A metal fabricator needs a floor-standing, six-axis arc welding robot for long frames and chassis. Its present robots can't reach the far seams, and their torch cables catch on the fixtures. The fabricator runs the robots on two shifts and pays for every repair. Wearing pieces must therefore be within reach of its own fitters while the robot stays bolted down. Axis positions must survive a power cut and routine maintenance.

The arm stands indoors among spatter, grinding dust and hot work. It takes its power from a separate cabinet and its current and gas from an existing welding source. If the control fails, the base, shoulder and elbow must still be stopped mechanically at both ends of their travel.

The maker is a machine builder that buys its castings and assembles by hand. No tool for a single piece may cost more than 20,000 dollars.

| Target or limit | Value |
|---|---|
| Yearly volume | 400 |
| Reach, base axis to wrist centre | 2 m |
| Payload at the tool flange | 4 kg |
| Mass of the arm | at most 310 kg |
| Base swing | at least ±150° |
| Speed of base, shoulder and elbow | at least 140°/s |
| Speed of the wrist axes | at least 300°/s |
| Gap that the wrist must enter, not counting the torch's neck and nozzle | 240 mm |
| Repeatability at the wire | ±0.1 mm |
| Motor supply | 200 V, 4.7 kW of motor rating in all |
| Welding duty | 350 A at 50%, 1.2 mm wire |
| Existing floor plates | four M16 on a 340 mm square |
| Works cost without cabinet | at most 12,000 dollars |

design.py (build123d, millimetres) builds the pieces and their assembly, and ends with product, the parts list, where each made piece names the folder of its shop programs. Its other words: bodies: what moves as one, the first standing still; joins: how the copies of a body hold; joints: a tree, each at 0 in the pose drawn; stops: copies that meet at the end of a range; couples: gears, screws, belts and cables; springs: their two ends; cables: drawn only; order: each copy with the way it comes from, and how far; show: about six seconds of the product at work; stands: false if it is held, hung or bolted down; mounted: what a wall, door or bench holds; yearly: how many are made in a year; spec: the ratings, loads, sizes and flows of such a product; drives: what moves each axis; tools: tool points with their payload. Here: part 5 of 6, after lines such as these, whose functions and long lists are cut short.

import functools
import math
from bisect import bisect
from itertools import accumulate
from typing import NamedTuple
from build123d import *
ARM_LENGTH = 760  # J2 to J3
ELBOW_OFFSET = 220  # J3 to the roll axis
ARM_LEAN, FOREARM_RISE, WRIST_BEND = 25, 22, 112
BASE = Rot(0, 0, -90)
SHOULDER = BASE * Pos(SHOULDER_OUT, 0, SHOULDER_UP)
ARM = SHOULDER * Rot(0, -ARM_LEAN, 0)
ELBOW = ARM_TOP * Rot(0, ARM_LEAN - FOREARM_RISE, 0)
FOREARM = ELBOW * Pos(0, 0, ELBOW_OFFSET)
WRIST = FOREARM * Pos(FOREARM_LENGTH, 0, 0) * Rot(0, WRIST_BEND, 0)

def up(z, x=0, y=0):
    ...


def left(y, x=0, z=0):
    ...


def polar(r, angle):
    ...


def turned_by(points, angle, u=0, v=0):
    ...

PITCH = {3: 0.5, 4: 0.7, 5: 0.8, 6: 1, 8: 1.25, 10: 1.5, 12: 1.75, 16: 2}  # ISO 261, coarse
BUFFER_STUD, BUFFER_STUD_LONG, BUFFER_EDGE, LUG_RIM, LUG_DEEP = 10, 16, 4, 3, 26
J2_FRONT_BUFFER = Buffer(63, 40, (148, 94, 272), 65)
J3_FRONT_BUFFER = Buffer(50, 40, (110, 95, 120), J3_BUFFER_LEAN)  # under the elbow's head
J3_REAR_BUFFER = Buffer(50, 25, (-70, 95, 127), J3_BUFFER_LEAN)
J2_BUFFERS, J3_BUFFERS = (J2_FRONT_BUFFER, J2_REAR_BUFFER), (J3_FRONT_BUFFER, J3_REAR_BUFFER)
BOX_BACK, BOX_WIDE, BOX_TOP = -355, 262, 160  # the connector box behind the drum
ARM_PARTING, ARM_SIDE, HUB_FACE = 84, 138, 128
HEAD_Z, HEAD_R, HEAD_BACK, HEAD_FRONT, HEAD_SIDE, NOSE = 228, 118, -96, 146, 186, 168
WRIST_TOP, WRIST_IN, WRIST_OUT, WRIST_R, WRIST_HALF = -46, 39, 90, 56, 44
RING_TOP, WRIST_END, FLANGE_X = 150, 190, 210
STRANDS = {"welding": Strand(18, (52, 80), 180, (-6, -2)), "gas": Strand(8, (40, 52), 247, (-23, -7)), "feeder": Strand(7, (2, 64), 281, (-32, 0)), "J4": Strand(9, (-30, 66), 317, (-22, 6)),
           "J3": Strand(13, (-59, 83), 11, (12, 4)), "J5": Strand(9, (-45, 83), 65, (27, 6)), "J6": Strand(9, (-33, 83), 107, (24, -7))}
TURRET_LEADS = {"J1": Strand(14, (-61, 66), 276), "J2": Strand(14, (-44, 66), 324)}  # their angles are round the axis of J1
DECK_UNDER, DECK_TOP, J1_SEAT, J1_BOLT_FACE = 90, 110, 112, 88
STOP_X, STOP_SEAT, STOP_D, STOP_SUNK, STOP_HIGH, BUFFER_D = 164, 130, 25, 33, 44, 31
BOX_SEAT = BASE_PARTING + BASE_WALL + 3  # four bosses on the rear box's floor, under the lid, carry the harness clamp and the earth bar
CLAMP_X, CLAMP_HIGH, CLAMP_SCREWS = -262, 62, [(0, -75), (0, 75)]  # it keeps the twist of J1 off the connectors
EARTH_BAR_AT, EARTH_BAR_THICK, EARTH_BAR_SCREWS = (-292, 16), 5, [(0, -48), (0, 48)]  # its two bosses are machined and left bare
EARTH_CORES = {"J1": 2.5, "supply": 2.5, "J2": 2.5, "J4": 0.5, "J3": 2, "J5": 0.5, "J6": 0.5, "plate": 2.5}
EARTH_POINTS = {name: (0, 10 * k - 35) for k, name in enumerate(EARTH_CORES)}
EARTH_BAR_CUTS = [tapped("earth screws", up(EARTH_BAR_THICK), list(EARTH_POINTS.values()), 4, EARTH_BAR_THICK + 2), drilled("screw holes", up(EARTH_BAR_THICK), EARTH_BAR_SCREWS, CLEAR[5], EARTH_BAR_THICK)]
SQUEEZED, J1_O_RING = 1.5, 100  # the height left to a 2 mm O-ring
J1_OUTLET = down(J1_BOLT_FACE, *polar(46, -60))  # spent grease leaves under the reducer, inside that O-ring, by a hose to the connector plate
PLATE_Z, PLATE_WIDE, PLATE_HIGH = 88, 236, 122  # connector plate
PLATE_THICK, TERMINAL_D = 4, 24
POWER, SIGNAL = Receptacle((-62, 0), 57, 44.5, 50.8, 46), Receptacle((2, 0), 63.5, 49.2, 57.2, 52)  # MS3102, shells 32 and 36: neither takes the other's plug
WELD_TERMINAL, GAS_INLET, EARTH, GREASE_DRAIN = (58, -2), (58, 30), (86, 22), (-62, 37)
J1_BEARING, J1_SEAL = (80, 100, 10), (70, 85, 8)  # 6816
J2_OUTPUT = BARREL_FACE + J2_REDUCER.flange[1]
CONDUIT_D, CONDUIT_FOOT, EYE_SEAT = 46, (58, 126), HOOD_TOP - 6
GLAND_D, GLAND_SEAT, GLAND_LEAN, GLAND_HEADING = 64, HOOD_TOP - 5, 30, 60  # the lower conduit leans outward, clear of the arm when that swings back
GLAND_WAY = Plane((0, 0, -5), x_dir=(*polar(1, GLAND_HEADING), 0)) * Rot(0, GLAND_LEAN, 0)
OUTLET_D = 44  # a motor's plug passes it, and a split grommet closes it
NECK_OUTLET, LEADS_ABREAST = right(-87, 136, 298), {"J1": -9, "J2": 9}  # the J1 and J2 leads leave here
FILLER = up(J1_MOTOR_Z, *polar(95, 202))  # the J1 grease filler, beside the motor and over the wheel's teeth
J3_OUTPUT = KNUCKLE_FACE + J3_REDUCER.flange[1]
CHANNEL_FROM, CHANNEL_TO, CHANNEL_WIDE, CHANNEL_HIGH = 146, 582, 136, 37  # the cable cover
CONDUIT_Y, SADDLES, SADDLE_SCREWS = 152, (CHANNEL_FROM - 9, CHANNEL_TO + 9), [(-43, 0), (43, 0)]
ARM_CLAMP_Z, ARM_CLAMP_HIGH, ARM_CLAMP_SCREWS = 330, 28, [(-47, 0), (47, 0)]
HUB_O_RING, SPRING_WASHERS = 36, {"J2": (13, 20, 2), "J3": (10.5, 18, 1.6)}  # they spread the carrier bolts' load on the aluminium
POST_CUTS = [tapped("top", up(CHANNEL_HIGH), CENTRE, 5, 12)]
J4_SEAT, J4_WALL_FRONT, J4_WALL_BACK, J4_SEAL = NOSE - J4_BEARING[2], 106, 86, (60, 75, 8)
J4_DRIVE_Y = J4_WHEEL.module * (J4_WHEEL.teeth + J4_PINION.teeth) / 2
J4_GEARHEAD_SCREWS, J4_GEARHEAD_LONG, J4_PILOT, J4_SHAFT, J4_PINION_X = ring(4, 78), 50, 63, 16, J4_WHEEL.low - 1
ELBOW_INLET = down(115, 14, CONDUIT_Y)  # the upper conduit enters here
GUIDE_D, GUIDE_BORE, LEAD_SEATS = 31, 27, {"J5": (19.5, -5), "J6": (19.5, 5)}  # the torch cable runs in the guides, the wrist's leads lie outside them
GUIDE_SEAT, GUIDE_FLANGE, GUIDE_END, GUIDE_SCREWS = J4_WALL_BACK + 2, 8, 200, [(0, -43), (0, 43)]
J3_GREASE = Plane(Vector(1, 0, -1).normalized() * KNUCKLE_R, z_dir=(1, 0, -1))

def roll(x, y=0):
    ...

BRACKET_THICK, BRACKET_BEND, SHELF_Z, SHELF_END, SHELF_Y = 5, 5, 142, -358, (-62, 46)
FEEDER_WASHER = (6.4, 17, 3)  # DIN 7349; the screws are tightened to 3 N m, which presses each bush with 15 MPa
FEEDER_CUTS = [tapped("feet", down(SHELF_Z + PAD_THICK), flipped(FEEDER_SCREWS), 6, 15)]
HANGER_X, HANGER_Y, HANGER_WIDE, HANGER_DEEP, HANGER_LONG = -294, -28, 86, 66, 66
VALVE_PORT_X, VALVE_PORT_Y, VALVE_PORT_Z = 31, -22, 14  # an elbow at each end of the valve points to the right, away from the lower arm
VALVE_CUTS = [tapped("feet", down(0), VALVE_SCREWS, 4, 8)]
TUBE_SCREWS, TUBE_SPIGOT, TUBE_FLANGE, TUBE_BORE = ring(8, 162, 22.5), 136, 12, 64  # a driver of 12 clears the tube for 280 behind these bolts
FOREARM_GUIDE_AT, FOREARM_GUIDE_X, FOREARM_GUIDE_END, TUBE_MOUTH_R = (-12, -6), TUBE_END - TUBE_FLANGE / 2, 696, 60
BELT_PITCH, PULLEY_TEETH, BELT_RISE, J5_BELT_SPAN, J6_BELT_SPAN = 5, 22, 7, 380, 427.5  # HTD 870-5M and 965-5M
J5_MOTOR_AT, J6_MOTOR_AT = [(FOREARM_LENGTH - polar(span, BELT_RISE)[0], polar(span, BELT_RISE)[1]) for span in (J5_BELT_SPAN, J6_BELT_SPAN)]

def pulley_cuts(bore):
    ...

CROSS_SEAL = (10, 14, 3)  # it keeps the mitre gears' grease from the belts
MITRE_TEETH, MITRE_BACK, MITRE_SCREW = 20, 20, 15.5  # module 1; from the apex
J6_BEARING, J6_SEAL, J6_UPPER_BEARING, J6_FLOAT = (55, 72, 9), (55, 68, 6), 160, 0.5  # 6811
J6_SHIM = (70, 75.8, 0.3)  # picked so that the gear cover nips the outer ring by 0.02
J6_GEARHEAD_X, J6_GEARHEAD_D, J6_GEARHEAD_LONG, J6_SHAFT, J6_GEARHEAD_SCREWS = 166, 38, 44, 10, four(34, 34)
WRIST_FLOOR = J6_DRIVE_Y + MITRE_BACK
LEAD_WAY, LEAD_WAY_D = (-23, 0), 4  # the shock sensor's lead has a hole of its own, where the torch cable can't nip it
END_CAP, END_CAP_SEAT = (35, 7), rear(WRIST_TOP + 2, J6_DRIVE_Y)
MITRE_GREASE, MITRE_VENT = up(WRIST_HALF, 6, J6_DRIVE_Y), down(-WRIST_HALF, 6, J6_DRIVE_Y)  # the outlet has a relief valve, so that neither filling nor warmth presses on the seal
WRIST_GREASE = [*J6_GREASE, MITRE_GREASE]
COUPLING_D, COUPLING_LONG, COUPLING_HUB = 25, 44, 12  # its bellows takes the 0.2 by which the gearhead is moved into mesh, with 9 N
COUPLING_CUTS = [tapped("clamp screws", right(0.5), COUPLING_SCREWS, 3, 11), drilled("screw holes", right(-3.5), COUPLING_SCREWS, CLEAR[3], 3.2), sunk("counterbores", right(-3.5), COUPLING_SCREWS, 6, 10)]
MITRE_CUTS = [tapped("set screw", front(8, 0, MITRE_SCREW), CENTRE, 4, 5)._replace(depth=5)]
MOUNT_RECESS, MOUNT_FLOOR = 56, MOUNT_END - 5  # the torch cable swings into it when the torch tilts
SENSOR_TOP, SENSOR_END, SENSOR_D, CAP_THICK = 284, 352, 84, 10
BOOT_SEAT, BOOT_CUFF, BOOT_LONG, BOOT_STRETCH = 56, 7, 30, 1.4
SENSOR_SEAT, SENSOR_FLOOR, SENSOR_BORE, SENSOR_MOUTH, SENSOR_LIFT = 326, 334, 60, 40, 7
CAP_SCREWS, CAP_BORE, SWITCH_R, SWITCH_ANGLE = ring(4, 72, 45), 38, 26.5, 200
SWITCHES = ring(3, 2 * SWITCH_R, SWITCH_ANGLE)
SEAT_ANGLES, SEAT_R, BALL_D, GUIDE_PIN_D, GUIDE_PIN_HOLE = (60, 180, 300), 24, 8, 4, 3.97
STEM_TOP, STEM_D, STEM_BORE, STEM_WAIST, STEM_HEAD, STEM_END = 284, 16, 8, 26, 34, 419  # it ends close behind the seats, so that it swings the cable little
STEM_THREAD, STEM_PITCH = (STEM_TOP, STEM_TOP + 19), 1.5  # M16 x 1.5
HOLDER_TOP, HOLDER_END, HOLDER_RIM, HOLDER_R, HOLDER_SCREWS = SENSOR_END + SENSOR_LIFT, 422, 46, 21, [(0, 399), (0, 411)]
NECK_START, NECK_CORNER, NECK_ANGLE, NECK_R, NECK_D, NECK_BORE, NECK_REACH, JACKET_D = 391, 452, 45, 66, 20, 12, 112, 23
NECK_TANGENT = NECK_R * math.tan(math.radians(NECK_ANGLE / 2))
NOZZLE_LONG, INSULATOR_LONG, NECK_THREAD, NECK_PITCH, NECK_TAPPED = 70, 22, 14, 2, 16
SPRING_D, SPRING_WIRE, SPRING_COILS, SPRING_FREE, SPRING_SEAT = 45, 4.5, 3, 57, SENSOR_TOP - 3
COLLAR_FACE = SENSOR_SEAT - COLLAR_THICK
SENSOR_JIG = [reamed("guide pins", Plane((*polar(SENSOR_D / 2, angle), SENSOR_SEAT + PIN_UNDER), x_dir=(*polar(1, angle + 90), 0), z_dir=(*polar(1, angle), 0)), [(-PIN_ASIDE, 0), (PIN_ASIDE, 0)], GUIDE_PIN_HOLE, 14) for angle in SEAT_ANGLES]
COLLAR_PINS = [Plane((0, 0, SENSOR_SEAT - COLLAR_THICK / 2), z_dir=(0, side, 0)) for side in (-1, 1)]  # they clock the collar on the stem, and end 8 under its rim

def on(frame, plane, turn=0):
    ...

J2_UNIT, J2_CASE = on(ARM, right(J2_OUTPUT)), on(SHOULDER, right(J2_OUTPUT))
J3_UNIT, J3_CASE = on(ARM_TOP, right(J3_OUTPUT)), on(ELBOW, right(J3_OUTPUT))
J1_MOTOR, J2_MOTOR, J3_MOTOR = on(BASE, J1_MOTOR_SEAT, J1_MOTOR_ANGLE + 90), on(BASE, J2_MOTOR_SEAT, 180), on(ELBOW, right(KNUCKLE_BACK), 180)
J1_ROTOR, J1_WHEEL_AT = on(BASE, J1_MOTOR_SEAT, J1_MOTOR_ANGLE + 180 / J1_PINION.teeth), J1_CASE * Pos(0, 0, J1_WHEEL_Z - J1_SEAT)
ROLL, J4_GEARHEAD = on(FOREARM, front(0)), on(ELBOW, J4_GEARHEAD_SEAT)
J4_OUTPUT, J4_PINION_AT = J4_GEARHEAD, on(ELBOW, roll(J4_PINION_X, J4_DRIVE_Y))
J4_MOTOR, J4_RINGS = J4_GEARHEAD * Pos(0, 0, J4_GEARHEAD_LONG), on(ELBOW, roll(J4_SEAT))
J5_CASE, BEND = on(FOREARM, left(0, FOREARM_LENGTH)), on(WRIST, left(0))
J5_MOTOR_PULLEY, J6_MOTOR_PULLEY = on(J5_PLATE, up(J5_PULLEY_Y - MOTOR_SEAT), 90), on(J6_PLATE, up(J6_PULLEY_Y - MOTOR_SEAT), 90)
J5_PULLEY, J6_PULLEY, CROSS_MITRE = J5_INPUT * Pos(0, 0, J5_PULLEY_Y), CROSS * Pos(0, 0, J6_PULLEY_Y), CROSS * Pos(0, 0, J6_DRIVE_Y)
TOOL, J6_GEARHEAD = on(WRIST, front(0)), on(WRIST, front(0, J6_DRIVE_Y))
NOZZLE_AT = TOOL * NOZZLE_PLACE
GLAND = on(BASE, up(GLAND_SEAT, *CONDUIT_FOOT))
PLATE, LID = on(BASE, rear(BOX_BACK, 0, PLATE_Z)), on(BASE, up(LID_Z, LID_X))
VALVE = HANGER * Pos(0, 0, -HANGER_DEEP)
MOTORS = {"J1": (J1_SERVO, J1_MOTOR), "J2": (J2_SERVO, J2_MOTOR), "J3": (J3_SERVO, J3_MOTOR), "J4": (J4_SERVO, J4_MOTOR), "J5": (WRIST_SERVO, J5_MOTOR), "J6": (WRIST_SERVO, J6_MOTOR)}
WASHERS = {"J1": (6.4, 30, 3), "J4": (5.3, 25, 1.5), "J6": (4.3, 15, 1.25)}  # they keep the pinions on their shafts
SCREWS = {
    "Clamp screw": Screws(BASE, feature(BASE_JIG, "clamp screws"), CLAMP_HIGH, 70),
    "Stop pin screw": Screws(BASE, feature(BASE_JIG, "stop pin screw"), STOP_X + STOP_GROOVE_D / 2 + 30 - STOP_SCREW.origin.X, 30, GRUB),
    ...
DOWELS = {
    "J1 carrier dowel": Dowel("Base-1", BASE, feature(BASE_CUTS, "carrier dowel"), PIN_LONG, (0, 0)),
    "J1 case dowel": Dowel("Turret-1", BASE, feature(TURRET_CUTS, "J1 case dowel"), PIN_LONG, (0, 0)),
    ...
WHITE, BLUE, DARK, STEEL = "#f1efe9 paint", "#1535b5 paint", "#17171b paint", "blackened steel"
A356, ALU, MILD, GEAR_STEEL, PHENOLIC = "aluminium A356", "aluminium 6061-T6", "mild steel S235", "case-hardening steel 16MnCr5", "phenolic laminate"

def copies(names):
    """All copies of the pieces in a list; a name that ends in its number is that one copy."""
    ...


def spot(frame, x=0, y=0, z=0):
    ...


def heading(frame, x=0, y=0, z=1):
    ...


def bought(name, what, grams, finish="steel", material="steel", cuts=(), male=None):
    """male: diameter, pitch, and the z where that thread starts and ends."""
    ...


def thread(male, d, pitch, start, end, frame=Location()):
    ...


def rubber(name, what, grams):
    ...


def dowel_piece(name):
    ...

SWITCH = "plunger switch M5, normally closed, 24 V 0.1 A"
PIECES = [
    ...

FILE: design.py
    {f"Drive bearing {side} ring": {"bought": "BEARING 608"} for side in ("inner", "outer")},
    bought("Drive coupling", f"bellows coupling {COUPLING_D}x{COUPLING_LONG} with clamp hubs, bores 8 and 5, 2 N m, for 0.25 of offset", 26, "aluminium", "aluminium", COUPLING_CUTS),
    *(rubber(f"{joint} seal", "radial lip seal NBR {}x{}x{}".format(*size), grams) for joint, size, grams in (("J1", J1_SEAL, 25), ("J4", J4_SEAL, 22), ("J6", J6_SEAL, 14), ("Cross", CROSS_SEAL, 0.5))),
    *(bought(f"{joint} pinion washer", "wide washer {}x{}x{}".format(*size), size[1] ** 2 * size[2] / 170, "zinc steel") for joint, size in WASHERS.items()),
    *(bought(f"{joint} carrier washer", "conical spring washer for socket screws {}x{}x{}".format(*size), size[1] ** 2 * size[2] / 280, STEEL) for joint, size in SPRING_WASHERS.items()),
    {name: {"bought": f"ORING {bore}x2"} for name, bore in (("J1 output O-ring", J1_O_RING), ("Hub O-ring", HUB_O_RING), ("J4 gearhead O-ring", J4_PILOT), ("Neck O-ring", NECK_BORE))},
    bought("Insulating bush", "insulating shoulder bush M6", 1.6, "#6b2a16 plastic", PHENOLIC), bought("Feeder washer", "thick washer DIN 7349 {}x{}x{}".format(*FEEDER_WASHER), 4.6, "zinc steel"),
    bought("J6 shim", "bearing shim {}x{}x{}".format(*J6_SHIM), 2),
    bought("Pulley", f"toothed pulley HTD 5M, {PULLEY_TEETH} teeth, bore 8", 28, "aluminium", "aluminium", pulley_cuts(8)),
    *(bought(f"{joint} pulley", f"toothed pulley HTD 5M, {PULLEY_TEETH} teeth, one flange, bore {bore}", grams, "aluminium", "aluminium", pulley_cuts(bore)) for joint, bore, grams in (("J5", 20, 18), ("J6", 8, 27))),
    *(bought(f"{joint} belt", f"toothed belt HTD {2 * span + PULLEY_TEETH * BELT_PITCH:.0f}-5M-9", 32, "black rubber", "rubber CR") for joint, span in (("J5", J5_BELT_SPAN), ("J6", J6_BELT_SPAN))),
    bought("Mitre gear", f"hardened mitre gear, module 1, {MITRE_TEETH} teeth, bore 8", 16, STEEL, cuts=MITRE_CUTS), bought("Sealing cap", "sealing cap {}x{}, steel with an NBR skin".format(*END_CAP), 9, "black rubber"),
    bought("Connector", "keyed round receptacle MS3102, shell 32, 35 poles, 250 V 13 A", 140, "#4b5238 paint", "aluminium"), bought("Signal connector", "keyed round receptacle MS3102, shell 36, 48 poles, 13 A", 170, "#4b5238 paint", "aluminium"),
    bought("Welding terminal", "panel socket for welding cable, 400 A, in an insulating body", 130, "black plastic", "PA6-GF30", male=(TERMINAL_D, 1.5, 0, -14)),
    {"Terminal nut": {"bought": "insulating lock nut M24x1.5", "grams": 4, "finish": "black plastic", "material": "PA6-GF30", "threads": [thread(False, TERMINAL_D, 1.5, 0, 8)]}, "Gas inlet nut": {"bought": "ISO4032 M10"}, "Forearm guide nut": {"bought": "ISO4032 M5"}},
    bought("Earth terminal", "toothed ring terminal M4 for 1.5 to 2.5 mm2", 1, "tin", "copper"), bought("Small earth terminal", "toothed ring terminal M4 for 0.5 to 1 mm2", 0.7, "tin", "copper"),
    bought("Earth bar", "tinned copper earth bar 12x5, 8 ways M4", 52, "tin", "copper", EARTH_BAR_CUTS), bought("Harness clamp", "split cable clamp with rubber inserts for nine lines", 200, "black plastic", "PA6"),
    bought("Arm clamp", "split cable clamp with a slit rubber insert for seven lines", 55, "black plastic", "PA6"), bought("Stop buffer", f"polyurethane buffer tube {STOP_D}x{BUFFER_D}x{STOP_HIGH}, 90 Shore A", 14, "black rubber", "TPU"),
    bought("Drain elbow", "swivel elbow fitting M8 for a grease hose", 22, "brass", "brass", male=(8, 1.25, 0, -8)), bought("Drain fitting", "bulkhead fitting M10 for a grease hose, with screw cap", 20, "brass", "brass", male=(10, 1.5, 0, -10)),
    bought("Gas inlet", "bulkhead hose fitting for shielding gas", 35, "brass", "brass", male=(10, 1.5, 0, -16)),
    bought("Eye bolt", "lifting eye bolt DIN 580 M12", 180, "#e0b030 paint", male=(12, 1.75, 0, -20)), bought("Filler cap", "grease plug M10 with cap and sealing washer", 12, "black plastic", male=(10, 1.5, 0, -10)),
    *(bought(name, f"polyurethane stop buffer {b.d}x{b.high}, 95 Shore A, on a steel foot with stud M{BUFFER_STUD}x{BUFFER_STUD_LONG}", grams, finish, "TPU", male=(BUFFER_STUD, PITCH[BUFFER_STUD], 0, -BUFFER_STUD_LONG))
      for name, b, grams, finish in (("J2 buffer", J2_FRONT_BUFFER, 240, "#f09020 rubber"), ("J3 front buffer", J3_FRONT_BUFFER, 155, "#e6e2d6 rubber"), ("J3 rear buffer", J3_REAR_BUFFER, 120, "#e6e2d6 rubber"))),
    *(bought(f"{joint} grease plug", "grease plug M10 with cap and sealing washer", 12, finish, male=(10, 1.5, 0, -10)) for joint, finish in (("J2", "black plastic"), ("J3", "#e0a030 plastic"), ("J4", "black plastic"), ("Hub", "black plastic"))),
    bought("J4 drain plug", "grease plug M10 with cap and sealing washer", 12, "black plastic", male=(10, 1.5, 0, -10)), bought("Wrist grease plug", "flush grease plug M6 with a taper thread", 0.8, STEEL, male=(6, 1, 0, -5)),
    bought("Wrist vent plug", "pressure relief plug M6 with sealing washer, opens at 0.05 bar", 3, "brass", "brass", male=(6, 1, 0, -6)),
    rubber("Conduit grommet", f"split conduit grommet {CONDUIT_D}", 14), rubber("Turret gland", f"split conduit grommet {CONDUIT_D}, angled", 36),
    rubber("Turret grommet", f"split cable grommet {OUTLET_D} for two cables", 22), rubber("Elbow grommet", f"split cable grommet {OUTLET_D} for one cable", 24),
    rubber("Welding cable grommet", "cable grommet 18", 2), rubber("Hose grommet", "cable grommet 19", 2),
    bought("Guide pin", f"hardened and ground pin ISO 8734 {GUIDE_PIN_D}x20", 2), bought("Ball head", f"hardened locating pin with a ball head {BALL_D}, shank 4", 1.6),
    bought("Sensor boot", f"silicone bellows with cuffs {BOOT_SEAT} and {HOLDER_RIM}, {BOOT_LONG} long", 12, "black rubber", "silicone"),
    bought("Stem sleeve", f"PTFE insulating tube {STEM_WAIST}x{STEM_WAIST + 2}", 6.6, "white plastic", "PTFE"), bought("Neck jacket", f"glass-fibre sleeving {NECK_D}x{JACKET_D} with a silicone coat, 260 C", 22, "black rubber", "silicone"),
    bought("Conduit saddle", f"conduit saddle {CONDUIT_D} with rubber liner", 28, WHITE, "aluminium"),
    bought("Cover post", f"hexagon spacer M5x{CHANNEL_HIGH}, male and female", 15, "zinc steel", cuts=POST_CUTS, male=(5, 0.8, 0, -8)),
    bought("Wire feeder", "four-roll wire feeder with 24 V 80 W motor", 4000, "#191b26 paint", "aluminium", FEEDER_CUTS), bought("Gas valve", "solenoid gas valve 24 V 5 W, with two push-in elbows for 8 mm hose", 190, "#d8d8d4 plastic", "brass", VALVE_CUTS),
    bought("Shock switch", SWITCH, 8, male=(5, 0.8, SENSOR_TOP - CAP_THICK, SENSOR_TOP + 3)), bought("Switch plunger", SWITCH, 0.4), bought("Contact tip", "contact tip M6 for 1.2 wire", 9, "copper", "copper", male=(6, 1, 42, 35)),
    {"Cable coupling": {"bought": "insulated coupling of the 350 A coaxial torch cable, M16x1.5", "grams": 65, "finish": "#24242a plastic", "material": "brass", "threads": [thread(False, STEM_D, STEM_PITCH, STEM_TOP, STEM_TOP + 16)]}},
    {"Tool dowel": {"bought": "ISO2338 4x12"}, "Collar pin": {"bought": "ISO2338 3x12"}},
    *map(dowel_piece, DOWELS),
    # All screws are class 10.9 or better and go in with medium threadlocker, which no join names
    {name: {"bought": f"{s.kind} M{s.holes.d}x{s.length}", "finish": STEEL} for name, s in SCREWS.items()},
]


def stator(joint):
    return f"{joint} motor, {joint} brake, {joint} encoder, {joint} motor bearing" + (f", {joint} shaft seal" if MOTORS[joint][0].end_screw else "")


def carrier(joint):
    """Discs, crankshafts and main bearings move inside the reducer; here they ride with its carrier."""
    return f"{joint} reducer carrier, {joint} main bearing, {joint} cycloid disc, {joint} crankshaft"


BODIES = {
    "base": f"Base, {carrier('J1')}",
    "turret": f"Turret, J1 reducer case, J1 case O-ring, J1 case bolt, J1 bearing outer ring, J1 seal, {stator('J1')}, J1 motor O-ring, J1 motor bolt, Turret cover, Turret cover screw, Eye bolt, J2 buffer, Filler cap, J2 grease plug, "
              f"Turret gland, Turret grommet, J1 case dowel, J2 case dowel, J2 reducer case, J2 case O-ring, J2 case bolt, {stator('J2')}, J2 motor O-ring, J2 motor bolt",
    "lower arm": f"Lower arm, Hub O-ring, J2 carrier washer, J3 carrier washer, {carrier('J2')}, J2 carrier bolt, Cover post, Conduit saddle, Saddle screw, Arm cover, Arm cover screw, {carrier('J3')}, J3 carrier bolt, "
                 "J2 carrier dowel, J3 carrier dowel, Hub grease plug, Arm clamp, Arm clamp screw",
    "elbow": f"Elbow housing, J3 reducer case, J3 case O-ring, J3 case bolt, {stator('J3')}, J3 motor O-ring, J3 motor bolt, Elbow cover, Elbow cover screw, Conduit grommet, J3 grease plug, J4 grease plug, J4 gearhead, J4 gearhead O-ring, J4 gearhead screw, "
             f"{stator('J4')}, J4 motor screw, J4 seal, J4 bearing outer ring, J4 bearing screw, Feeder bracket, Bracket screw, Welding cable grommet, Hose grommet, Feeder pad, Wire feeder, Insulating bush, Feeder screw, Valve hanger, Hanger screw, Gas valve, Valve screw, "
             "J3 case dowel, J4 mesh screw, J4 drain plug, Elbow grommet, Elbow guide, Elbow guide screw, Feeder washer, J3 front buffer, J3 rear buffer",
    "forearm": f"Forearm tube, J4 wheel, J4 bearing inner ring, Forearm bolt, Side beam, Beam bolt, Beam cover, Beam cover screw, Motor plate, Motor plate screw, {stator('J5')}, J5 motor screw, {stator('J6')}, J6 motor screw, "
               "J5 belt, J6 belt, J5 reducer, J5 case screw, Forearm dowel, Beam dowel, Forearm guide, Forearm guide nut, Forearm guide screw, Mouth boot",
    "wrist": "Wrist body, J5 reducer output, Wrist screw, Wrist cover, Wrist cover screw, Sealing cap, Cross bearing outer ring-1, Drive bearing outer ring, J6 gearhead, J6 gearhead screw, J6 bearing outer ring, J6 shim, J6 seal, "
             "Gear cover, Gear cover dowel, Gear cover diamond pin, Gear cover screw, J6 mesh screw, Wrist gasket, Wrist grease plug, Wrist vent plug, Cross seal, Drive spacer, Spacer set screw, Flange bearing outer ring, J6 backing ring",
    "flange": "J6 spindle, J6 bearing inner ring, Tool dowel, Torch mount, Tool screw, Torch bracket, Torch bracket screw, Sensor housing, Sensor screw, Guide pin, Sensor cap, Sensor cap screw, Sensor spring, Shock switch, Mount dowel, Sensor dowel, "
              "Mount diamond pin, Sensor diamond pin, Flange bearing inner ring, J6 ring nut, Sensor boot",
    "torch": "Torch stem, Sensor collar, Collar pin, Ball head, Stem sleeve, Switch plunger, Cable coupling, Neck holder, Neck set screw, Neck O-ring, Torch neck, Neck jacket, Insulator, Diffuser, Contact tip, Nozzle",
    "J1 input": "J1 reducer input, J1 wheel, J1 wheel screw, J1 bearing inner ring",
    "J1 rotor": "J1 rotor, J1 pinion, J1 pinion washer, J1 pinion screw",
    "J2 rotor": "J2 rotor, J2 reducer input, J2 input screw",
    "J3 rotor": "J3 rotor, J3 reducer input, J3 input screw",
    "J4 pinion": "J4 gearhead output, J4 pinion, J4 pinion washer, J4 pinion screw",
    "J4 rotor": "J4 rotor, J4 wave generator",
    "J5 input": "J5 wave generator, J5 pulley, J5 pulley set screw, Cross bearing outer ring-2",
    "J5 rotor": "J5 rotor, Pulley-1, J5 motor set screw",
    "J6 pinion": "J6 gearhead output, J6 pinion, J6 pinion washer, J6 pinion screw",
    "drive shaft": "Drive shaft, Drive coupling, Coupling screw, J6 wave generator, Mitre gear-2, Drive mitre set screw, Drive bearing inner ring",
    "cross shaft": "Cross shaft, Mitre gear-1, Cross mitre set screw, Cross bearing inner ring, J6 pulley, J6 pulley set screw",
    "J6 rotor": "J6 rotor, Pulley-2, J6 motor set screw",
}


def hinge(name, parent, child, frame, span=None):
    """It turns about the z of that frame."""
    return {"name": name, "type": "hinge", "on": parent, "moves": child, "at": spot(frame), "axis": heading(frame), **({"range": span} if span else {})}


def couple(follows, drive, between, ratio=None, **words):
    return {"follows": follows, "drive": drive, "between": copies(between), **({"ratio": round(ratio, 6)} if ratio else {}), **words}


def put(names, frame, travel, way=(0, 0, 1)):
    return {"put": copies(names), "from": heading(frame, *way), "travel": travel}


def fasten(name):
    s = SCREWS[name]
    return put(name, on(s.frame, s.holes.at), s.length + max(0, -s.grip) + 2)


def move(frame, x, y, z):
    return [round(v, 3) for v in (frame * Pos(x, y, z)).position - frame.position]


def pin(name):
    _, frame, holes, *_ = DOWELS[name]
    return put(name, on(frame, holes.at), holes.depth + 6)


def group(name, first, *steps):
    return {"group": name, "steps": [{"put": copies(first)}, *steps]}


def whole_motor(joint):
    return f"{stator(joint)}, {joint} rotor"


def whole_reducer(joint):
    return f"{carrier(joint)}, {joint} reducer case, {joint} reducer input"


BACK = (0, 0, -1)
# Harness, conduits and torch cable are drawn in before their clamps, saddles and covers go on, and the gear rooms are greased last, with their outlets open; these have no step
ORDER = [
    {"put": ["Base-1"]}, put("Cable tube", BASE, 170, BACK), put("Stop pin", BASE, 130), fasten("Stop pin screw"), put("Stop buffer", BASE, 110), put("J1 output O-ring", BASE, 140), pin("J1 carrier dowel"), put("Drain elbow", BASE, 100, BACK),
    group("J1 reducer", whole_reducer("J1"), put("J1 case O-ring", BASE, 70), put("J1 wheel", BASE, 35), fasten("J1 wheel screw"), put("J1 bearing inner ring, J1 bearing outer ring", BASE, 15)),
    group("turret", "Turret", pin("J1 case dowel"), pin("J2 case dowel"), put("J1 seal", BASE, 85, BACK), put("@J1 reducer", BASE, 80, BACK), fasten("J1 case bolt"), put("Eye bolt", BASE, 40)),
    put("@turret", BASE, 140), fasten("J1 carrier bolt"), put("Stop cover", BASE, 15, (1, 0, 0)), fasten("Stop cover screw"),
    put("Earth bar", BASE, 140), fasten("Earth bar screw"), put(", ".join(copies("Earth terminal, Small earth terminal")[1:]), BASE, 135), put("Earth core screw", BASE, 140), put("Harness clamp", BASE, 140), put("Clamp screw", BASE, 145),
    group("J1 motor", whole_motor("J1"), put("J1 motor O-ring", J1_MOTOR, 55, BACK), put("J1 pinion", J1_MOTOR, 35, BACK), put("J1 pinion washer", J1_MOTOR, 5, BACK), fasten("J1 pinion screw")),
    put("@J1 motor", J1_MOTOR, 75), fasten("J1 motor bolt"),
    group("J2 reducer", whole_reducer("J2"), put("J2 case O-ring", J2_CASE, 90)), put("@J2 reducer", J2_CASE, 95, BACK), fasten("J2 case bolt"),
    group("J2 motor", whole_motor("J2"), put("J2 motor O-ring", J2_MOTOR, 60, BACK)), put("@J2 motor", J2_MOTOR, 65), fasten("J2 motor bolt"), fasten("J2 input screw"),
    *(put(copy, on(BASE, b.seat), BUFFER_STUD_LONG + 2) for copy, b in zip(copies("J2 buffer"), J2_BUFFERS)),
    group("lower arm", "Lower arm", put("Hub O-ring", J2_UNIT, 25), pin("J2 carrier dowel"), pin("J3 carrier dowel"), put("Hub grease plug", J2_UNIT, 20, BACK)),
    put("@lower arm", J2_UNIT, 25, BACK), put("J2 carrier washer", J2_UNIT, 55, BACK), fasten("J2 carrier bolt"),
    group("J3 reducer", whole_reducer("J3"), put("J3 case O-ring", J3_CASE, 65)),
    group("J3 motor", whole_motor("J3"), put("J3 motor O-ring", J3_MOTOR, 45, BACK)),
    group("J4 drive", "J4 gearhead, J4 gearhead output, J4 wave generator", put(whole_motor("J4"), J4_MOTOR, 30), fasten("J4 motor screw"), put("J4 gearhead O-ring", J4_GEARHEAD, 45, BACK),
          put("J4 pinion", J4_PINION_AT, 22), put("J4 pinion washer", J4_PINION_AT, 5), fasten("J4 pinion screw")),
    group("J4 wheel", "J4 wheel", pin("Forearm dowel"), put("J4 bearing inner ring, J4 bearing outer ring", ROLL, 35)),
    group("elbow", "Elbow housing", pin("J3 case dowel"), put("@J3 reducer", J3_CASE, 70, BACK), fasten("J3 case bolt"), put("@J3 motor", J3_MOTOR, 50), fasten("J3 motor bolt"), fasten("J3 input screw"), put("J3 grease plug", on(ELBOW, J3_GREASE), 12),
          *(put(name, on(ELBOW, b.seat), BUFFER_STUD_LONG + 2) for name, b in zip(("J3 front buffer", "J3 rear buffer"), J3_BUFFERS)),
          put("J4 seal", ROLL, 70), put("@J4 wheel", ROLL, 80), fasten("J4 bearing screw"), put("@J4 drive", J4_GEARHEAD, 240), fasten("J4 mesh screw"), fasten("J4 gearhead screw"),
          put("J4 grease plug", ROLL, 12), put("J4 drain plug", J3_MOTOR, 20), put("Conduit grommet", on(ELBOW, ELBOW_INLET), 18), put("Elbow grommet", J3_MOTOR, 16), put("Elbow guide", ROLL, 300, BACK), fasten("Elbow guide screw")),
    put("@elbow", J3_UNIT, 16), put("J3 carrier washer", J3_UNIT, 40, BACK), fasten("J3 carrier bolt"),
    group("forearm guide", "Forearm guide", put("Forearm guide nut", ROLL, 14, BACK)),
    put("Forearm tube", ROLL, 40), fasten("Forearm bolt"), pin("Beam dowel"), put("@forearm guide", ROLL, 20), fasten("Forearm guide screw"), put("Side beam", ROLL, 160),
    *({"put": [copy], "path": [move(ROLL, 0, 0, -100), move(ROLL, u / 2, -v / 2, 0)]} for copy, (u, v) in zip(copies("Beam bolt"), TUBE_SCREWS)),

    group("J5 reducer", "J5 reducer, J5 reducer output, J5 wave generator", put("J5 pulley", BEND, 15), fasten("J5 pulley set screw"), put("Cross seal", BEND, 10, BACK)), put("@J5 reducer", BEND, 45), fasten("J5 case screw"),
    group("cross shaft", "Cross shaft", put("Cross bearing inner ring-2, Cross bearing outer ring-2", BEND, 22)), put("@cross shaft", BEND, 75), put("Cross bearing inner ring-1, Cross bearing outer ring-1", BEND, 20, BACK),
    group("wrist", "Wrist body", put("Drive bearing inner ring-2, Drive bearing outer ring-2", TOOL, 95, BACK), put("Drive spacer", TOOL, 90, BACK), fasten("Spacer set screw"),
          put("Drive bearing inner ring-1, Drive bearing outer ring-1", TOOL, 80, BACK), put("J6 seal-1", TOOL, 40), pin("Gear cover dowel"), pin("Gear cover diamond pin")),
    put("@wrist", BEND, 25, BACK), fasten("Wrist screw"), put("Mitre gear-1", BEND, 50, BACK), fasten("Cross mitre set screw"), put("Mitre gear-2", BEND, 40, BACK),
    group("J6 gearhead", "J6 gearhead, J6 gearhead output, J6 wave generator", put("J6 pinion", TOOL, 20), put("J6 pinion washer", TOOL, 10), fasten("J6 pinion screw"),
          put("Drive coupling", TOOL, 15, BACK), put("Drive shaft", TOOL, 15, BACK), fasten("Coupling screw")),
    group("flange bearing", "Flange bearing inner ring, Flange bearing outer ring", put("J6 backing ring", TOOL, 6, BACK)),
    group("J6 spindle", "J6 spindle", put("J6 bearing inner ring, J6 bearing outer ring", TOOL, 25, BACK), put("@flange bearing", TOOL, 28), put("J6 ring nut", TOOL, 18)),
    put("@J6 gearhead", TOOL, 190), fasten("Drive mitre set screw"), fasten("J6 gearhead screw"), put("@J6 spindle", TOOL, 50), fasten("J6 mesh screw"),  # a key reaches the gearhead's screws past the backing ring
    group("gear cover", "Gear cover", put("J6 seal-2", TOOL, 20, BACK), put("J6 shim", TOOL, 12, BACK)), put("@gear cover", TOOL, 25), fasten("Gear cover screw"),
    put("Sealing cap", TOOL, 12, BACK), put("Wrist gasket", BEND, 10, BACK), put("Wrist cover", BEND, 10, BACK), fasten("Wrist cover screw"),
    *(put(copy, on(WRIST, at), 7) for copy, at in zip(copies("Wrist grease plug"), WRIST_GREASE)), put("Wrist vent plug", on(WRIST, MITRE_VENT), 8),
    *(step for k, joint in ((1, "J5"), (2, "J6")) for step in (
        group(f"{joint} motor", whole_motor(joint), put(f"Motor plate-{k}", BEND, 35), fasten(f"{joint} motor screw"), put(f"Pulley-{k}", BEND, 30), fasten(f"{joint} motor set screw")), put(f"@{joint} motor", BEND, 130))),
    # The belts are endless: each is hooked over its motor's pulley and slid onto the open side of the other, and its plate is drawn back with a spring scale
    {"put": ["J5 belt-1"], "in_place": "wound"}, put("J6 pulley", BEND, 16), fasten("J6 pulley set screw"), {"put": ["J6 belt-1"], "in_place": "wound"}, fasten("Motor plate screw"),
    put("Beam cover", BEND, 20), fasten("Beam cover screw"), put("Mouth boot", ROLL, 110),
    group("connector plate", "Connector plate", put("Connector, Signal connector", PLATE, 28), fasten("Connector screw"), put("Welding terminal, Gas inlet, Drain fitting", PLATE, 26), put("Terminal nut, Gas inlet nut", PLATE, 24, BACK),
          put("Earth terminal-1", PLATE, 5, BACK), fasten("Earth screw")),
    put("@connector plate", PLATE, 30), fasten("Plate screw"),
    put("Box lid", LID, 30), fasten("Lid screw"),
    put("Turret gland", BASE, 18), put("Turret grommet", J2_MOTOR, 15), put("Filler cap", on(BASE, FILLER), 20), put("J2 grease plug", BASE, 12), put("Turret cover", J2_CASE, 10, BACK), fasten("Turret cover screw"),
    put("Cover post", J2_UNIT, 10, BACK), put("Conduit saddle", J2_UNIT, 10, BACK), fasten("Saddle screw"), put("Arm clamp", J2_UNIT, 10, BACK), fasten("Arm clamp screw"),
    put("Arm cover", J2_UNIT, 40, BACK), fasten("Arm cover screw"), put("Elbow cover", J3_CASE, 10, BACK), fasten("Elbow cover screw"),
    put("Feeder bracket", ROLL, 10, BACK), fasten("Bracket screw"), put("Welding cable grommet, Hose grommet", ROLL, 8, BACK),
    put("Feeder pad", ELBOW, 10), put("Wire feeder", ELBOW, 10), put("Insulating bush", ELBOW, 8, BACK), put("Feeder washer", ELBOW, 8, BACK), fasten("Feeder screw"),
    group("gas valve", "Valve hanger", put("Gas valve", VALVE, 70, (0, 1, 0)), fasten("Valve screw")), put("@gas valve", ELBOW, 10, BACK), fasten("Hanger screw"),
    group("torch mount", "Torch mount", pin("Mount dowel"), pin("Mount diamond pin"), put("Torch bracket", TOOL, 10), fasten("Torch bracket screw"), pin("Sensor dowel"), pin("Sensor diamond pin")),
    put("Tool dowel", TOOL, 8), put("@torch mount", TOOL, 10), fasten("Tool screw"),
    group("collar", "Sensor collar", put("Ball head", TOOL, 8)),
    group("stem", "Torch stem", put("Stem sleeve", TOOL, 85, BACK), put("@collar", TOOL, 55, BACK), *(put(copy, on(TOOL, at), 22) for copy, at in zip(copies("Collar pin"), COLLAR_PINS)), put("Neck O-ring", TOOL, 32)),
    group("shock sensor", "Sensor housing", *(put(copy, on(TOOL, SENSOR_JIG[k // 2].at), 24) for k, copy in enumerate(copies("Guide pin"))),
          put("@stem", TOOL, 140, BACK), put("Sensor spring", TOOL, 80, BACK), put("Sensor cap", TOOL, 50, BACK), fasten("Sensor cap screw"),
          put("Cable coupling", TOOL, 36, BACK), *(put(f"Shock switch-{k}, Switch plunger-{k}", TOOL, 50, BACK) for k in (1, 2, 3)), put("Neck holder", TOOL, 62), put("Sensor boot", TOOL, 80)),
    put("@shock sensor", TOOL, 60, (-1, 0, 0)), fasten("Sensor screw"),
    group("neck", "Torch neck", {"put": ["Neck jacket-1"], "along": "Torch neck-1"}, put("Diffuser", NOZZLE_AT, 15), put("Insulator", NOZZLE_AT, 45), put("Contact tip", NOZZLE_AT, 10), put("Nozzle", NOZZLE_AT, 72)), put("@neck", TOOL, 35), fasten("Neck set screw"),
]


# ---------------------------------------------------------------- harness
def way(body, frame, *points):
    """Points (x, y, z) of a cable, each followed by its direction."""
    return [[body, spot(frame, *p[:3]), heading(frame, *p[3:])] for p in points]


def bundled(body, frame, u, v, *points):
    """The same for a strand that lies u to the left of a bundle's middle, and v ahead of it."""
    lefts = [Vector(-p[4], p[3], 0).normalized() if p[4] else Vector(0, 1, 0) for p in points]
    shifted = [Vector(*p[:3]) + side * u + side.cross(Vector(*p[3:]).normalized()) * v for p, side in zip(points, lefts)]
    return way(body, frame, *[(*at, *p[3:]) for at, p in zip(shifted, points)])


def bends(radius, *corners):
    """Points and directions on that radius round the inner corners of a run."""
    points, corners = [], [Vector(p) for p in corners]
    for a, b, c in zip(corners, corners[1:], corners[2:]):
        into, out = (b - a).normalized(), (c - b).normalized()
        half = math.radians(into.get_angle(out)) / 2
        reach, rise = radius * math.tan(half), radius / math.cos(half) - radius
        points += [(*(b - into * reach), *into), (*(b + (out - into).normalized() * rise), *(into + out)), (*(b + out * reach), *out)]
    return points


BUNDLE_AT, HOOD_HEADING = polar(8, 120), 165  # the bundle's middle in the cable tube, and the way it leaves into its loop
ELBOW_LOOP = 296  # the top of the slack loops in the elbow


def in_cable_tube(name):
    """Where a line lies in the bore of J1."""
    if name in TURRET_LEADS:
        return polar(19, TURRET_LEADS[name].angle)
    return turned_by([STRANDS[name].lay[::-1]], HOOD_HEADING, *BUNDLE_AT)[0]


def through_base(name):
    """From the connector plate up through J1, whose twist the 590 between the base's clamp and the turret's gland take."""
    s, (x, y) = (STRANDS | TURRET_LEADS)[name], in_cable_tube(name)
    aside, high = s.in_base
    return (way("base", BASE, (BOX_BACK + 18, *ON_PLATE[name], 1, 0, 0), *((CLAMP_X + along, aside, high, 1, 0, 0) for along in (-10, 10)), *bends(62 + x, (CLAMP_X, y, 34 - x), (x, y, 34 - x), (x, y, J1_SEAT)))
            + way("turret", BASE, (x, y, 210, 0, 0, 1)))


def lower_conduit(u=0, v=0):
    """Corrugated polyurethane, held at both ends. It is long enough for J2's farthest reach, and bows outward elsewhere, to a radius of about 70 at the least."""
    return (bundled("turret", GLAND * GLAND_WAY, u, v, (0, 0, 8, 0, 0, 1), (0, 0, 20, 0, 0, 1))
            + bundled("lower arm", ARM, u, v, (-34, CONDUIT_Y + 25, -58, 1.1, 0, 1), (0, CONDUIT_Y, SADDLES[0] - 8, 0, 0, 1), (0, CONDUIT_Y, CHANNEL_FROM + 14, 0, 0, 1)))


def upper_conduit(u=0, v=0):
    """Held at both ends likewise; as J3 turns it bows, to a radius of 75 at the least."""
    x, y, z = ELBOW_INLET.origin
    return bundled("lower arm", ARM, u, v, (0, CONDUIT_Y, CHANNEL_TO - 14, 0, 0, 1), (0, CONDUIT_Y, SADDLES[1] + 8, 0, 0, 1), (10, CONDUIT_Y + 12, ARM_LENGTH - 10, 0.1, 0, 1)) + bundled("elbow", ELBOW, u, v, (x, y, z - 4, 0, 0, 1), (x, y, z + 6, 0, 0, 1))


def to_elbow(name, *runs):
    """A line from the connector plate to the inside of the elbow, and on. J2 draws up to 47 of a thin line out of its loop in the hood, and J3 up to 25 out of that in the elbow."""
    s = STRANDS[name]
    x, y = in_cable_tube(name)
    if name == "welding":
        gland = [(Pos(*CONDUIT_FOOT, GLAND_SEAT) * GLAND_WAY * Pos(*s.lay[::-1], z)).position for z in (-35, 0)]
        hood = way("turret", BASE, *bends(58, (x, y, 0), (x, y, 263), *gland))
    else:
        loop = bends(46, (*BUNDLE_AT, 0), (*BUNDLE_AT, 282), (-107, 34.5, 282), (-57, 116, 280), (36, 92, 274))
        hood = way("turret", BASE, (x, y, *loop[0][2:])) + bundled("turret", BASE, *s.lay, *loop[1:], (10, 102, 280, 1, 0, 0.3))
    clamped = way("lower arm", ARM, *((s.on_arm[0], ARM_SIDE + ARM_CLAMP_HIGH / 2 + s.on_arm[1], z, 0, 0, 1) for z in (CHANNEL_FROM + 94, ARM_CLAMP_Z, CHANNEL_TO - 94)))
    return cable(s.d, through_base(name), hood, bundled("turret", GLAND * GLAND_WAY, *s.lay, (0, 0, -10, 0, 0, 1)), lower_conduit(*s.lay), clamped, upper_conduit(*s.lay), *runs)


def out_of_turret(name, *runs):
    (x, y), (out, side, high), aside = in_cable_tube(name), NECK_OUTLET.origin, LEADS_ABREAST[name]
    return cable(TURRET_LEADS[name].d, through_base(name), way("turret", BASE, *bends(48, (x, y, 0), (x, y, 280 - aside), (out + aside, aside - 20, high), (out + aside, side, high)), (out + aside, side - 4, high, 0, -1, 0)), *runs)


def above_inlet(name, z):
    """The point at that height over the place where a line enters the elbow."""
    u, v = STRANDS[name].lay
    return ELBOW_INLET.origin.X + v, CONDUIT_Y + u, z


def over_j4_motor(name, x):
    """The slack loop in the elbow: up from the conduit, and over the J4 motor at that x."""
    start, y, z = above_inlet(name, ELBOW_LOOP - 60)
    return way("elbow", ELBOW, ((start + x) / 2, y, z, 0, 0, 1), (x, J4_DRIVE_Y + 4, ELBOW_LOOP, 0, -1, 0))


def to_wrist(name):
    """From the inside of the elbow through J4, outside the guides; between them it lies slack enough for the twist."""
    (u, v), (y, z) = LEAD_SEATS[name], FOREARM_GUIDE_AT
    return (over_j4_motor(name, 36 + v) + way("elbow", ELBOW, (30 + v, 44, 260 + v, 0, -0.5, -1), *((x, u, ELBOW_OFFSET + v, 1, 0, 0) for x in (GUIDE_SEAT - GUIDE_FLANGE - 2, GUIDE_END)))
            + way("forearm", FOREARM, (345, 44, 30 + v, 1, 0, 0), *((FOREARM_GUIDE_X + x, y + u, z + v, 1, 0, 0) for x in (-9, 77))))


def to_earth_bar(name, *corners):
    """A conductor round those corners to its own screw on the earth bar."""
    (x, y), z = turned_by([EARTH_POINTS[name]], 0, *EARTH_BAR_AT)[0], BOX_SEAT + EARTH_BAR_THICK + 2
    run = bends(11.5, *corners, (x - 28, y, z), (x - 15, y, z))
    return cable(3.4 if EARTH_CORES[name] > 1 else 2, way("base", BASE, (*corners[0], *run[0][3:]), *run, (x - 15, y, z, 1, 0, 0)), finish="#4c9a2a rubber")


def earth_core(k, name):
    """It parts from its cable at the back of the power connector."""
    y, z = turned_by([(POWER.body / 2 - 2, 0)], 12 * k - 110, POWER_Y, PLATE_Z)[0]
    return to_earth_bar(name, (BOX_BACK + 18, y, z), (BOX_BACK + 31, y, z))


def earth_strap():
    x, y, z = BOX_BACK + 2.5, EARTH[0], PLATE_Z - EARTH[1]
    return to_earth_bar("plate", (x, y, z + 15), (x, y, z + 42), (x + 40, y, z + 42), (x + 32, y, BOX_SEAT + 10))


def plugged(joint, body):
    servo, place = MOTORS[joint]
    x, y, z = servo.socket
    return way(body, place, (0.48 * servo.tail + 2, y, z, -1, 0, 0), (x, y, z, -1, 0, 0))


def cable(d, *runs, finish="black rubber"):
    return {"d": d, "finish": finish, "through": [point for run in runs for point in run]}


def over_shelf():
    """The gas hose stays above the lower arm's sweep: it crosses the shelf under the feeder's gearbox, and comes down on the right to the valve's rear elbow."""
    x, high, low, loop = HANGER_X - VALVE_PORT_X, SHELF_Z + 10, SHELF_Z - BRACKET_THICK - HANGER_DEEP + VALVE_PORT_Z, SHELF_Y[0] - 38
    return way("elbow", ELBOW, (-230, 44, high, -1, 0, 0), *bends(32, (x, 0, high), (x, loop, high), (x, loop, low), (x, 0, low)), (x, HANGER_Y + VALVE_PORT_Y, low, 0, 1, 0))


def along_torch_cable(u, v):
    """It slides in its two guides, and bows in the tube and beside the beam, which gives what J5 draws."""
    y, z = FOREARM_GUIDE_AT
    return (way("elbow", ELBOW, *((x, u, ELBOW_OFFSET + v, 1, 0, 0) for x in (-104, GUIDE_END)))
            + way("forearm", FOREARM, (345, u - 24, v - 40, 1, 0, 0), *((x, y + u, z + v, 1, 0, 0) for x in (FOREARM_GUIDE_X - 9, FOREARM_GUIDE_END)), (830, u + 26, v + 26, 1, 0.12, 0.2), (950, u + 18, v + 38, 1, -0.15, 0))
            + way("wrist", WRIST, (66, u - 4, v + 12, 1, 0, 0)))


POWER_Y, SWITCH_TOP = POWER.at[0], SENSOR_TOP - CAP_THICK - 9
ON_PLATE = {name: (POWER_Y + y, PLATE_Z + z) for name, (y, z) in {"J1": (-12, -8), "J2": (3, -10), "J3": (-10, 8), "J4": (16, -6), "J5": (3, 9), "J6": (14, 8)}.items()}
ON_PLATE |= {name: (y, PLATE_Z - z) for name, (y, z) in (("welding", WELD_TERMINAL), ("feeder", SIGNAL.at), ("gas", GAS_INLET))}
# Supply rails. The first three come from the controller's cabinet, whose two-channel stop circuit opens its contactors: that cuts the amplifiers and drops all brakes.
#   Motor power, 3 x 200 V from six amplifiers, rated / peak: J1 11 / 33 A, J2 13 / 37 A (2.5 mm2, three 13 A poles a phase); J3 7.4 / 19 A (2 mm2, two poles); J4 1.6 / 4.8 A, J5 and J6 1.1 / 3.3 A (0.5 mm2, one).
#     With two for the earth they take all 35 poles of Connector-1. The earth goes to the Earth bar, which lies on bare iron of the Base. From there, each under a screw of its own,
#     a strap goes to the Connector plate, and a core in each motor's cable to that motor and its link.
#   Brakes, 24 V 3.6 A, one output each (J1 to J3 0.9 A, J4 to J6 0.3 A); encoders, 5 V 0.6 A, one serial input each; Signal connector.
#     Each motor has one torsion-proof cable of 12 cores: four for power and earth, a pair for the brake, and three screened pairs of 0.14 mm2 for the encoder, one of them spare.
#     The cores that branch off to Signal connector behind the plate are not drawn
#   Shock switches, three in series, 24 V 0.1 A, an input of the stop circuit: the sensor lead to the feeder, and on in the feeder lead.
#   Feeder motor 24 V 5 A and gas valve 24 V 0.2 A, from the welding source: the feeder lead, Signal connector.
#   Welding current, 350 A at 50% duty, 247 A rms (95 mm2, good for 260 A in the bundle): Welding terminal, welding cable, feeder, coaxial cable, stem, neck, diffuser, contact tip; it returns by the work.
#     The coupling's jacket, Sensor collar, Stem sleeve, Neck holder, Neck jacket and Insulator keep it off the sensor, its switches and the torch's outside.
# Gas: Gas inlet, hose, Gas valve, feeder, coaxial cable, stem, neck, diffuser, nozzle. The wire's conduit to the feeder belongs to the cell and is left out.
CABLES = [
    out_of_turret("J1", way("turret", BASE, (112, -154, 356, -0.3, -0.1, 1)), plugged("J1", "turret")),
    out_of_turret("J2", way("turret", BASE, (106, -192, 376, -0.6, -0.3, 1), (56, -197, 464, 0.1, 0, 1)), plugged("J2", "turret")),
    to_elbow("J3", over_j4_motor("J3", 16), way("elbow", ELBOW, (0, -98, HEAD_Z, 0, -1, 0), (0, -122, HEAD_Z, 0, -1, 0), (-30, -188, 170, -0.5, 0, -1), (-126, -168, 64, 0, 0, -1)), plugged("J3", "elbow")),
    to_elbow("J4", way("elbow", ELBOW, *bends(30, above_inlet("J4", 0), above_inlet("J4", ELBOW_LOOP), (-60, 164, ELBOW_LOOP), (-60, 164, ELBOW_OFFSET), (-60, J4_DRIVE_Y, ELBOW_OFFSET))), plugged("J4", "elbow")),
    to_elbow("J5", to_wrist("J5"), way("forearm", FOREARM, (J5_MOTOR_AT[0] - 42, 12, -11, 1, 0, 0)), plugged("J5", "forearm")),
    to_elbow("J6", to_wrist("J6"), way("forearm", FOREARM, (J6_MOTOR_AT[0] - 15, 10, 8, 1, 0.2, 0.8)), plugged("J6", "forearm")),
    to_elbow("welding", way("elbow", ELBOW, *bends(59.5, above_inlet("welding", 0), above_inlet("welding", 183), (14, 20, 178), (-120, 20, 178)), (-120, 20, 178, -1, 0, 0))),
    to_elbow("feeder", over_j4_motor("feeder", -20), way("elbow", ELBOW, (-40, 46, 236, -0.2, 0, -1), (-86, 52, 182, -1, 0, 0), (-104, 52, 182, -1, 0, 0), (-150, 64, 190, -1, 0, 0), (-182, 34, 190, 0, -1, 0))),
    to_elbow("gas", over_j4_motor("gas", -8), way("elbow", ELBOW, (-28, 46, 236, -0.2, 0, -1), (-86, 52, 174, -1, 0, 0), (-104, 52, 174, -1, 0, 0)), over_shelf()),
    cable(8, way("base", on(BASE, J1_OUTLET), (-16, 0, 20, -1, 0, 0)), way("base", BASE, (-64, -54, 50, -1, -0.3, 0), (CLAMP_X, -92, 50, -1, 0, 0)), way("base", PLATE, (*GREASE_DRAIN, -20, 0, 0, 1)), finish="white plastic"),  # the J1 grease hose
    cable(8, way("elbow", VALVE, (VALVE_PORT_X, VALVE_PORT_Y, VALVE_PORT_Z, 0, -1, 0)), way("elbow", ELBOW, (-244, -104, 126, 0.4, 0, 1), (-220, -50, 180, 0, 1, 0))),
    cable(4, way("elbow", VALVE, (0, -15, 44, 0, -1, 0)), way("elbow", ELBOW, (-276, -82, 132, 0.3, 0, 1), (-236, -50, 200, 0, 1, 0))),
    cable(22, along_torch_cable(1.5, 0), way("wrist", WRIST, (RING_TOP, 0, 0, 1, 0, 0)), way("torch", TOOL, (0, 0, STEM_TOP - 18, 0, 0, 1))),
    cable(3, along_torch_cable(-11.3, 0), way("flange", TOOL, (*LEAD_WAY, RING_TOP - 4, 0, 0, 1), (*LEAD_WAY, MOUNT_FLOOR + 2, 0, 0, 1), (*polar(SWITCH_R + 3, SWITCH_ANGLE - 10), SWITCH_TOP - 24, 0, -0.3, 1), (*SWITCHES[0], SWITCH_TOP, 0, 0, 1))),
    *(cable(2, way("flange", TOOL, (*SWITCHES[k - 1], SWITCH_TOP, *BACK), (*polar(SWITCH_R + 3, SWITCH_ANGLE + 120 * k - 60), SWITCH_TOP - 12, *polar(1, SWITCH_ANGLE + 120 * k + 30), 0), (*SWITCHES[k], SWITCH_TOP, 0, 0, 1))) for k in range(3)),
    # The steel liner of the torch cable runs on to the contact tip, with the gas round it; the welding wire comes out of the tip.
    cable(4, way("torch", TOOL, (0, 0, STEM_TOP - 18, 0, 0, 1), (0, 0, NECK_CORNER - NECK_TANGENT, 0, 0, 1)), way("torch", NOZZLE_AT, (0, 0, NECK_TANGENT - NECK_REACH, 0, 0, 1), (0, 0, 35, 0, 0, 1)), finish="steel"),
    cable(1.2, way("torch", NOZZLE_AT, (0, 0, 35, 0, 0, 1), (0, 0, NOZZLE_LONG + 10, 0, 0, 1)), finish="copper"),
    cable(CONDUIT_D, lower_conduit(), finish="#16161c plastic"), cable(CONDUIT_D, upper_conduit(), finish="#16161c plastic"),
    *(earth_core(k, name) for k, name in enumerate(EARTH_CORES) if name != "plate"),
    earth_strap(),
]

J2_RANGE, J3_RANGE = [ARM_LEAN - 100, ARM_LEAN + 155], [-96, 80]
END_STOPS = [("J2", J2_RANGE[0] - 0.3, "J2 buffer-2"), ("J2", J2_RANGE[1] + 0.4, "J2 buffer-1"), ("J3", J3_RANGE[0] - 0.7, "J3 rear buffer-1"), ("J3", J3_RANGE[1] + 0.85, "J3 front buffer-1")]

product = {
    "name": "Six-axis arc welding robot",
    "yearly": 400,
    "pieces": {name: piece for some in PIECES for name, piece in some.items()},
    "bodies": {body: copies(names) for body, names in BODIES.items()},
    "joins": [[a, b, "press"] for many, b in (
        ("Cable tube", "Base-1"), ("Stop buffer", "Stop pin-1"), ("J1 seal, Turret gland, Turret grommet", "Turret-1"), ("J4 seal, Conduit grommet, Elbow grommet", "Elbow housing-1"), ("J6 seal-1, Sealing cap", "Wrist body-1"),
        ("J4 pinion", "J4 gearhead output-1"), ("J6 pinion", "J6 gearhead output-1"), ("Cross seal", "J5 reducer output-1"), ("J6 bearing inner ring", "J6 spindle-1"), ("Sensor boot", "Sensor housing-1"), ("Mouth boot", "Forearm guide-1"),
        ("J6 seal-2", "Gear cover-1"), ("Welding cable grommet, Hose grommet", "Feeder bracket-1"), ("Tool dowel", "J6 spindle-1"), ("Guide pin", "Sensor housing-1"), ("Torch stem, Collar pin, Ball head", "Sensor collar-1"),
        *((name, d.seat) for name, d in DOWELS.items())) for a in copies(many)] + [["Neck holder-1", "Torch stem-1", "glue"], *(["Drive coupling-1", shaft, "clamp"] for shaft in copies("Drive shaft, J6 wave generator"))],

    "joints": [
        hinge("J1", "base", "turret", BASE, [-170, 170]),
        hinge("J2", "turret", "lower arm", on(SHOULDER, left(J2_OUTPUT)), J2_RANGE),
        hinge("J3", "lower arm", "elbow", on(ELBOW, left(J3_OUTPUT)), J3_RANGE),
        hinge("J4", "elbow", "forearm", on(ELBOW, roll(J4_SEAT)), [-155, 155]),
        hinge("J5", "forearm", "wrist", on(BEND, up(WRIST_OUT)), [-135 - WRIST_BEND, 135 - WRIST_BEND]),
        hinge("J6", "wrist", "flange", on(TOOL, up(WRIST_END)), [-205, 205]),
        # The torch also tilts by 8 degrees on its ball heads; only its lift is listed
        {"name": "shock sensor", "type": "slide", "on": "flange", "moves": "torch", "at": spot(TOOL, z=SENSOR_SEAT), "axis": heading(TOOL, *BACK), "range": [0, SENSOR_LIFT]},
        hinge("J1 input", "turret", "J1 input", J1_WHEEL_AT), hinge("J1 rotor", "turret", "J1 rotor", J1_MOTOR), hinge("J2 rotor", "turret", "J2 rotor", J2_MOTOR), hinge("J3 rotor", "elbow", "J3 rotor", J3_MOTOR),
        hinge("J4 pinion", "elbow", "J4 pinion", J4_PINION_AT), hinge("J4 rotor", "elbow", "J4 rotor", J4_MOTOR), hinge("J5 input", "forearm", "J5 input", J5_PULLEY), hinge("J5 rotor", "forearm", "J5 rotor", J5_MOTOR_PULLEY),
        hinge("J6 pinion", "wrist", "J6 pinion", on(J6_GEARHEAD, up(J6_GEARHEAD_X))), hinge("drive shaft", "wrist", "drive shaft", on(J6_GEARHEAD, up(MITRE_BACK))),
        hinge("cross shaft", "wrist", "cross shaft", on(BEND, up(WRIST_FLOOR))), hinge("J6 rotor", "forearm", "J6 rotor", J6_MOTOR_PULLEY),
    ],
    "stops": [{"joint": "shock sensor", "at": 0, "between": ["Ball head-1", "Guide pin-1"]}, {"joint": "shock sensor", "at": SENSOR_LIFT, "between": ["Neck holder-1", "Sensor housing-1"]},
              *({"joint": joint, "at": at, "between": ["Lower arm-1", buffer]} for joint, at, buffer in END_STOPS)],
    "springs": [{"copy": "Sensor spring-1", "from": ["flange", spot(TOOL, z=SPRING_SEAT)], "to": ["torch", spot(TOOL, z=COLLAR_FACE)]}],
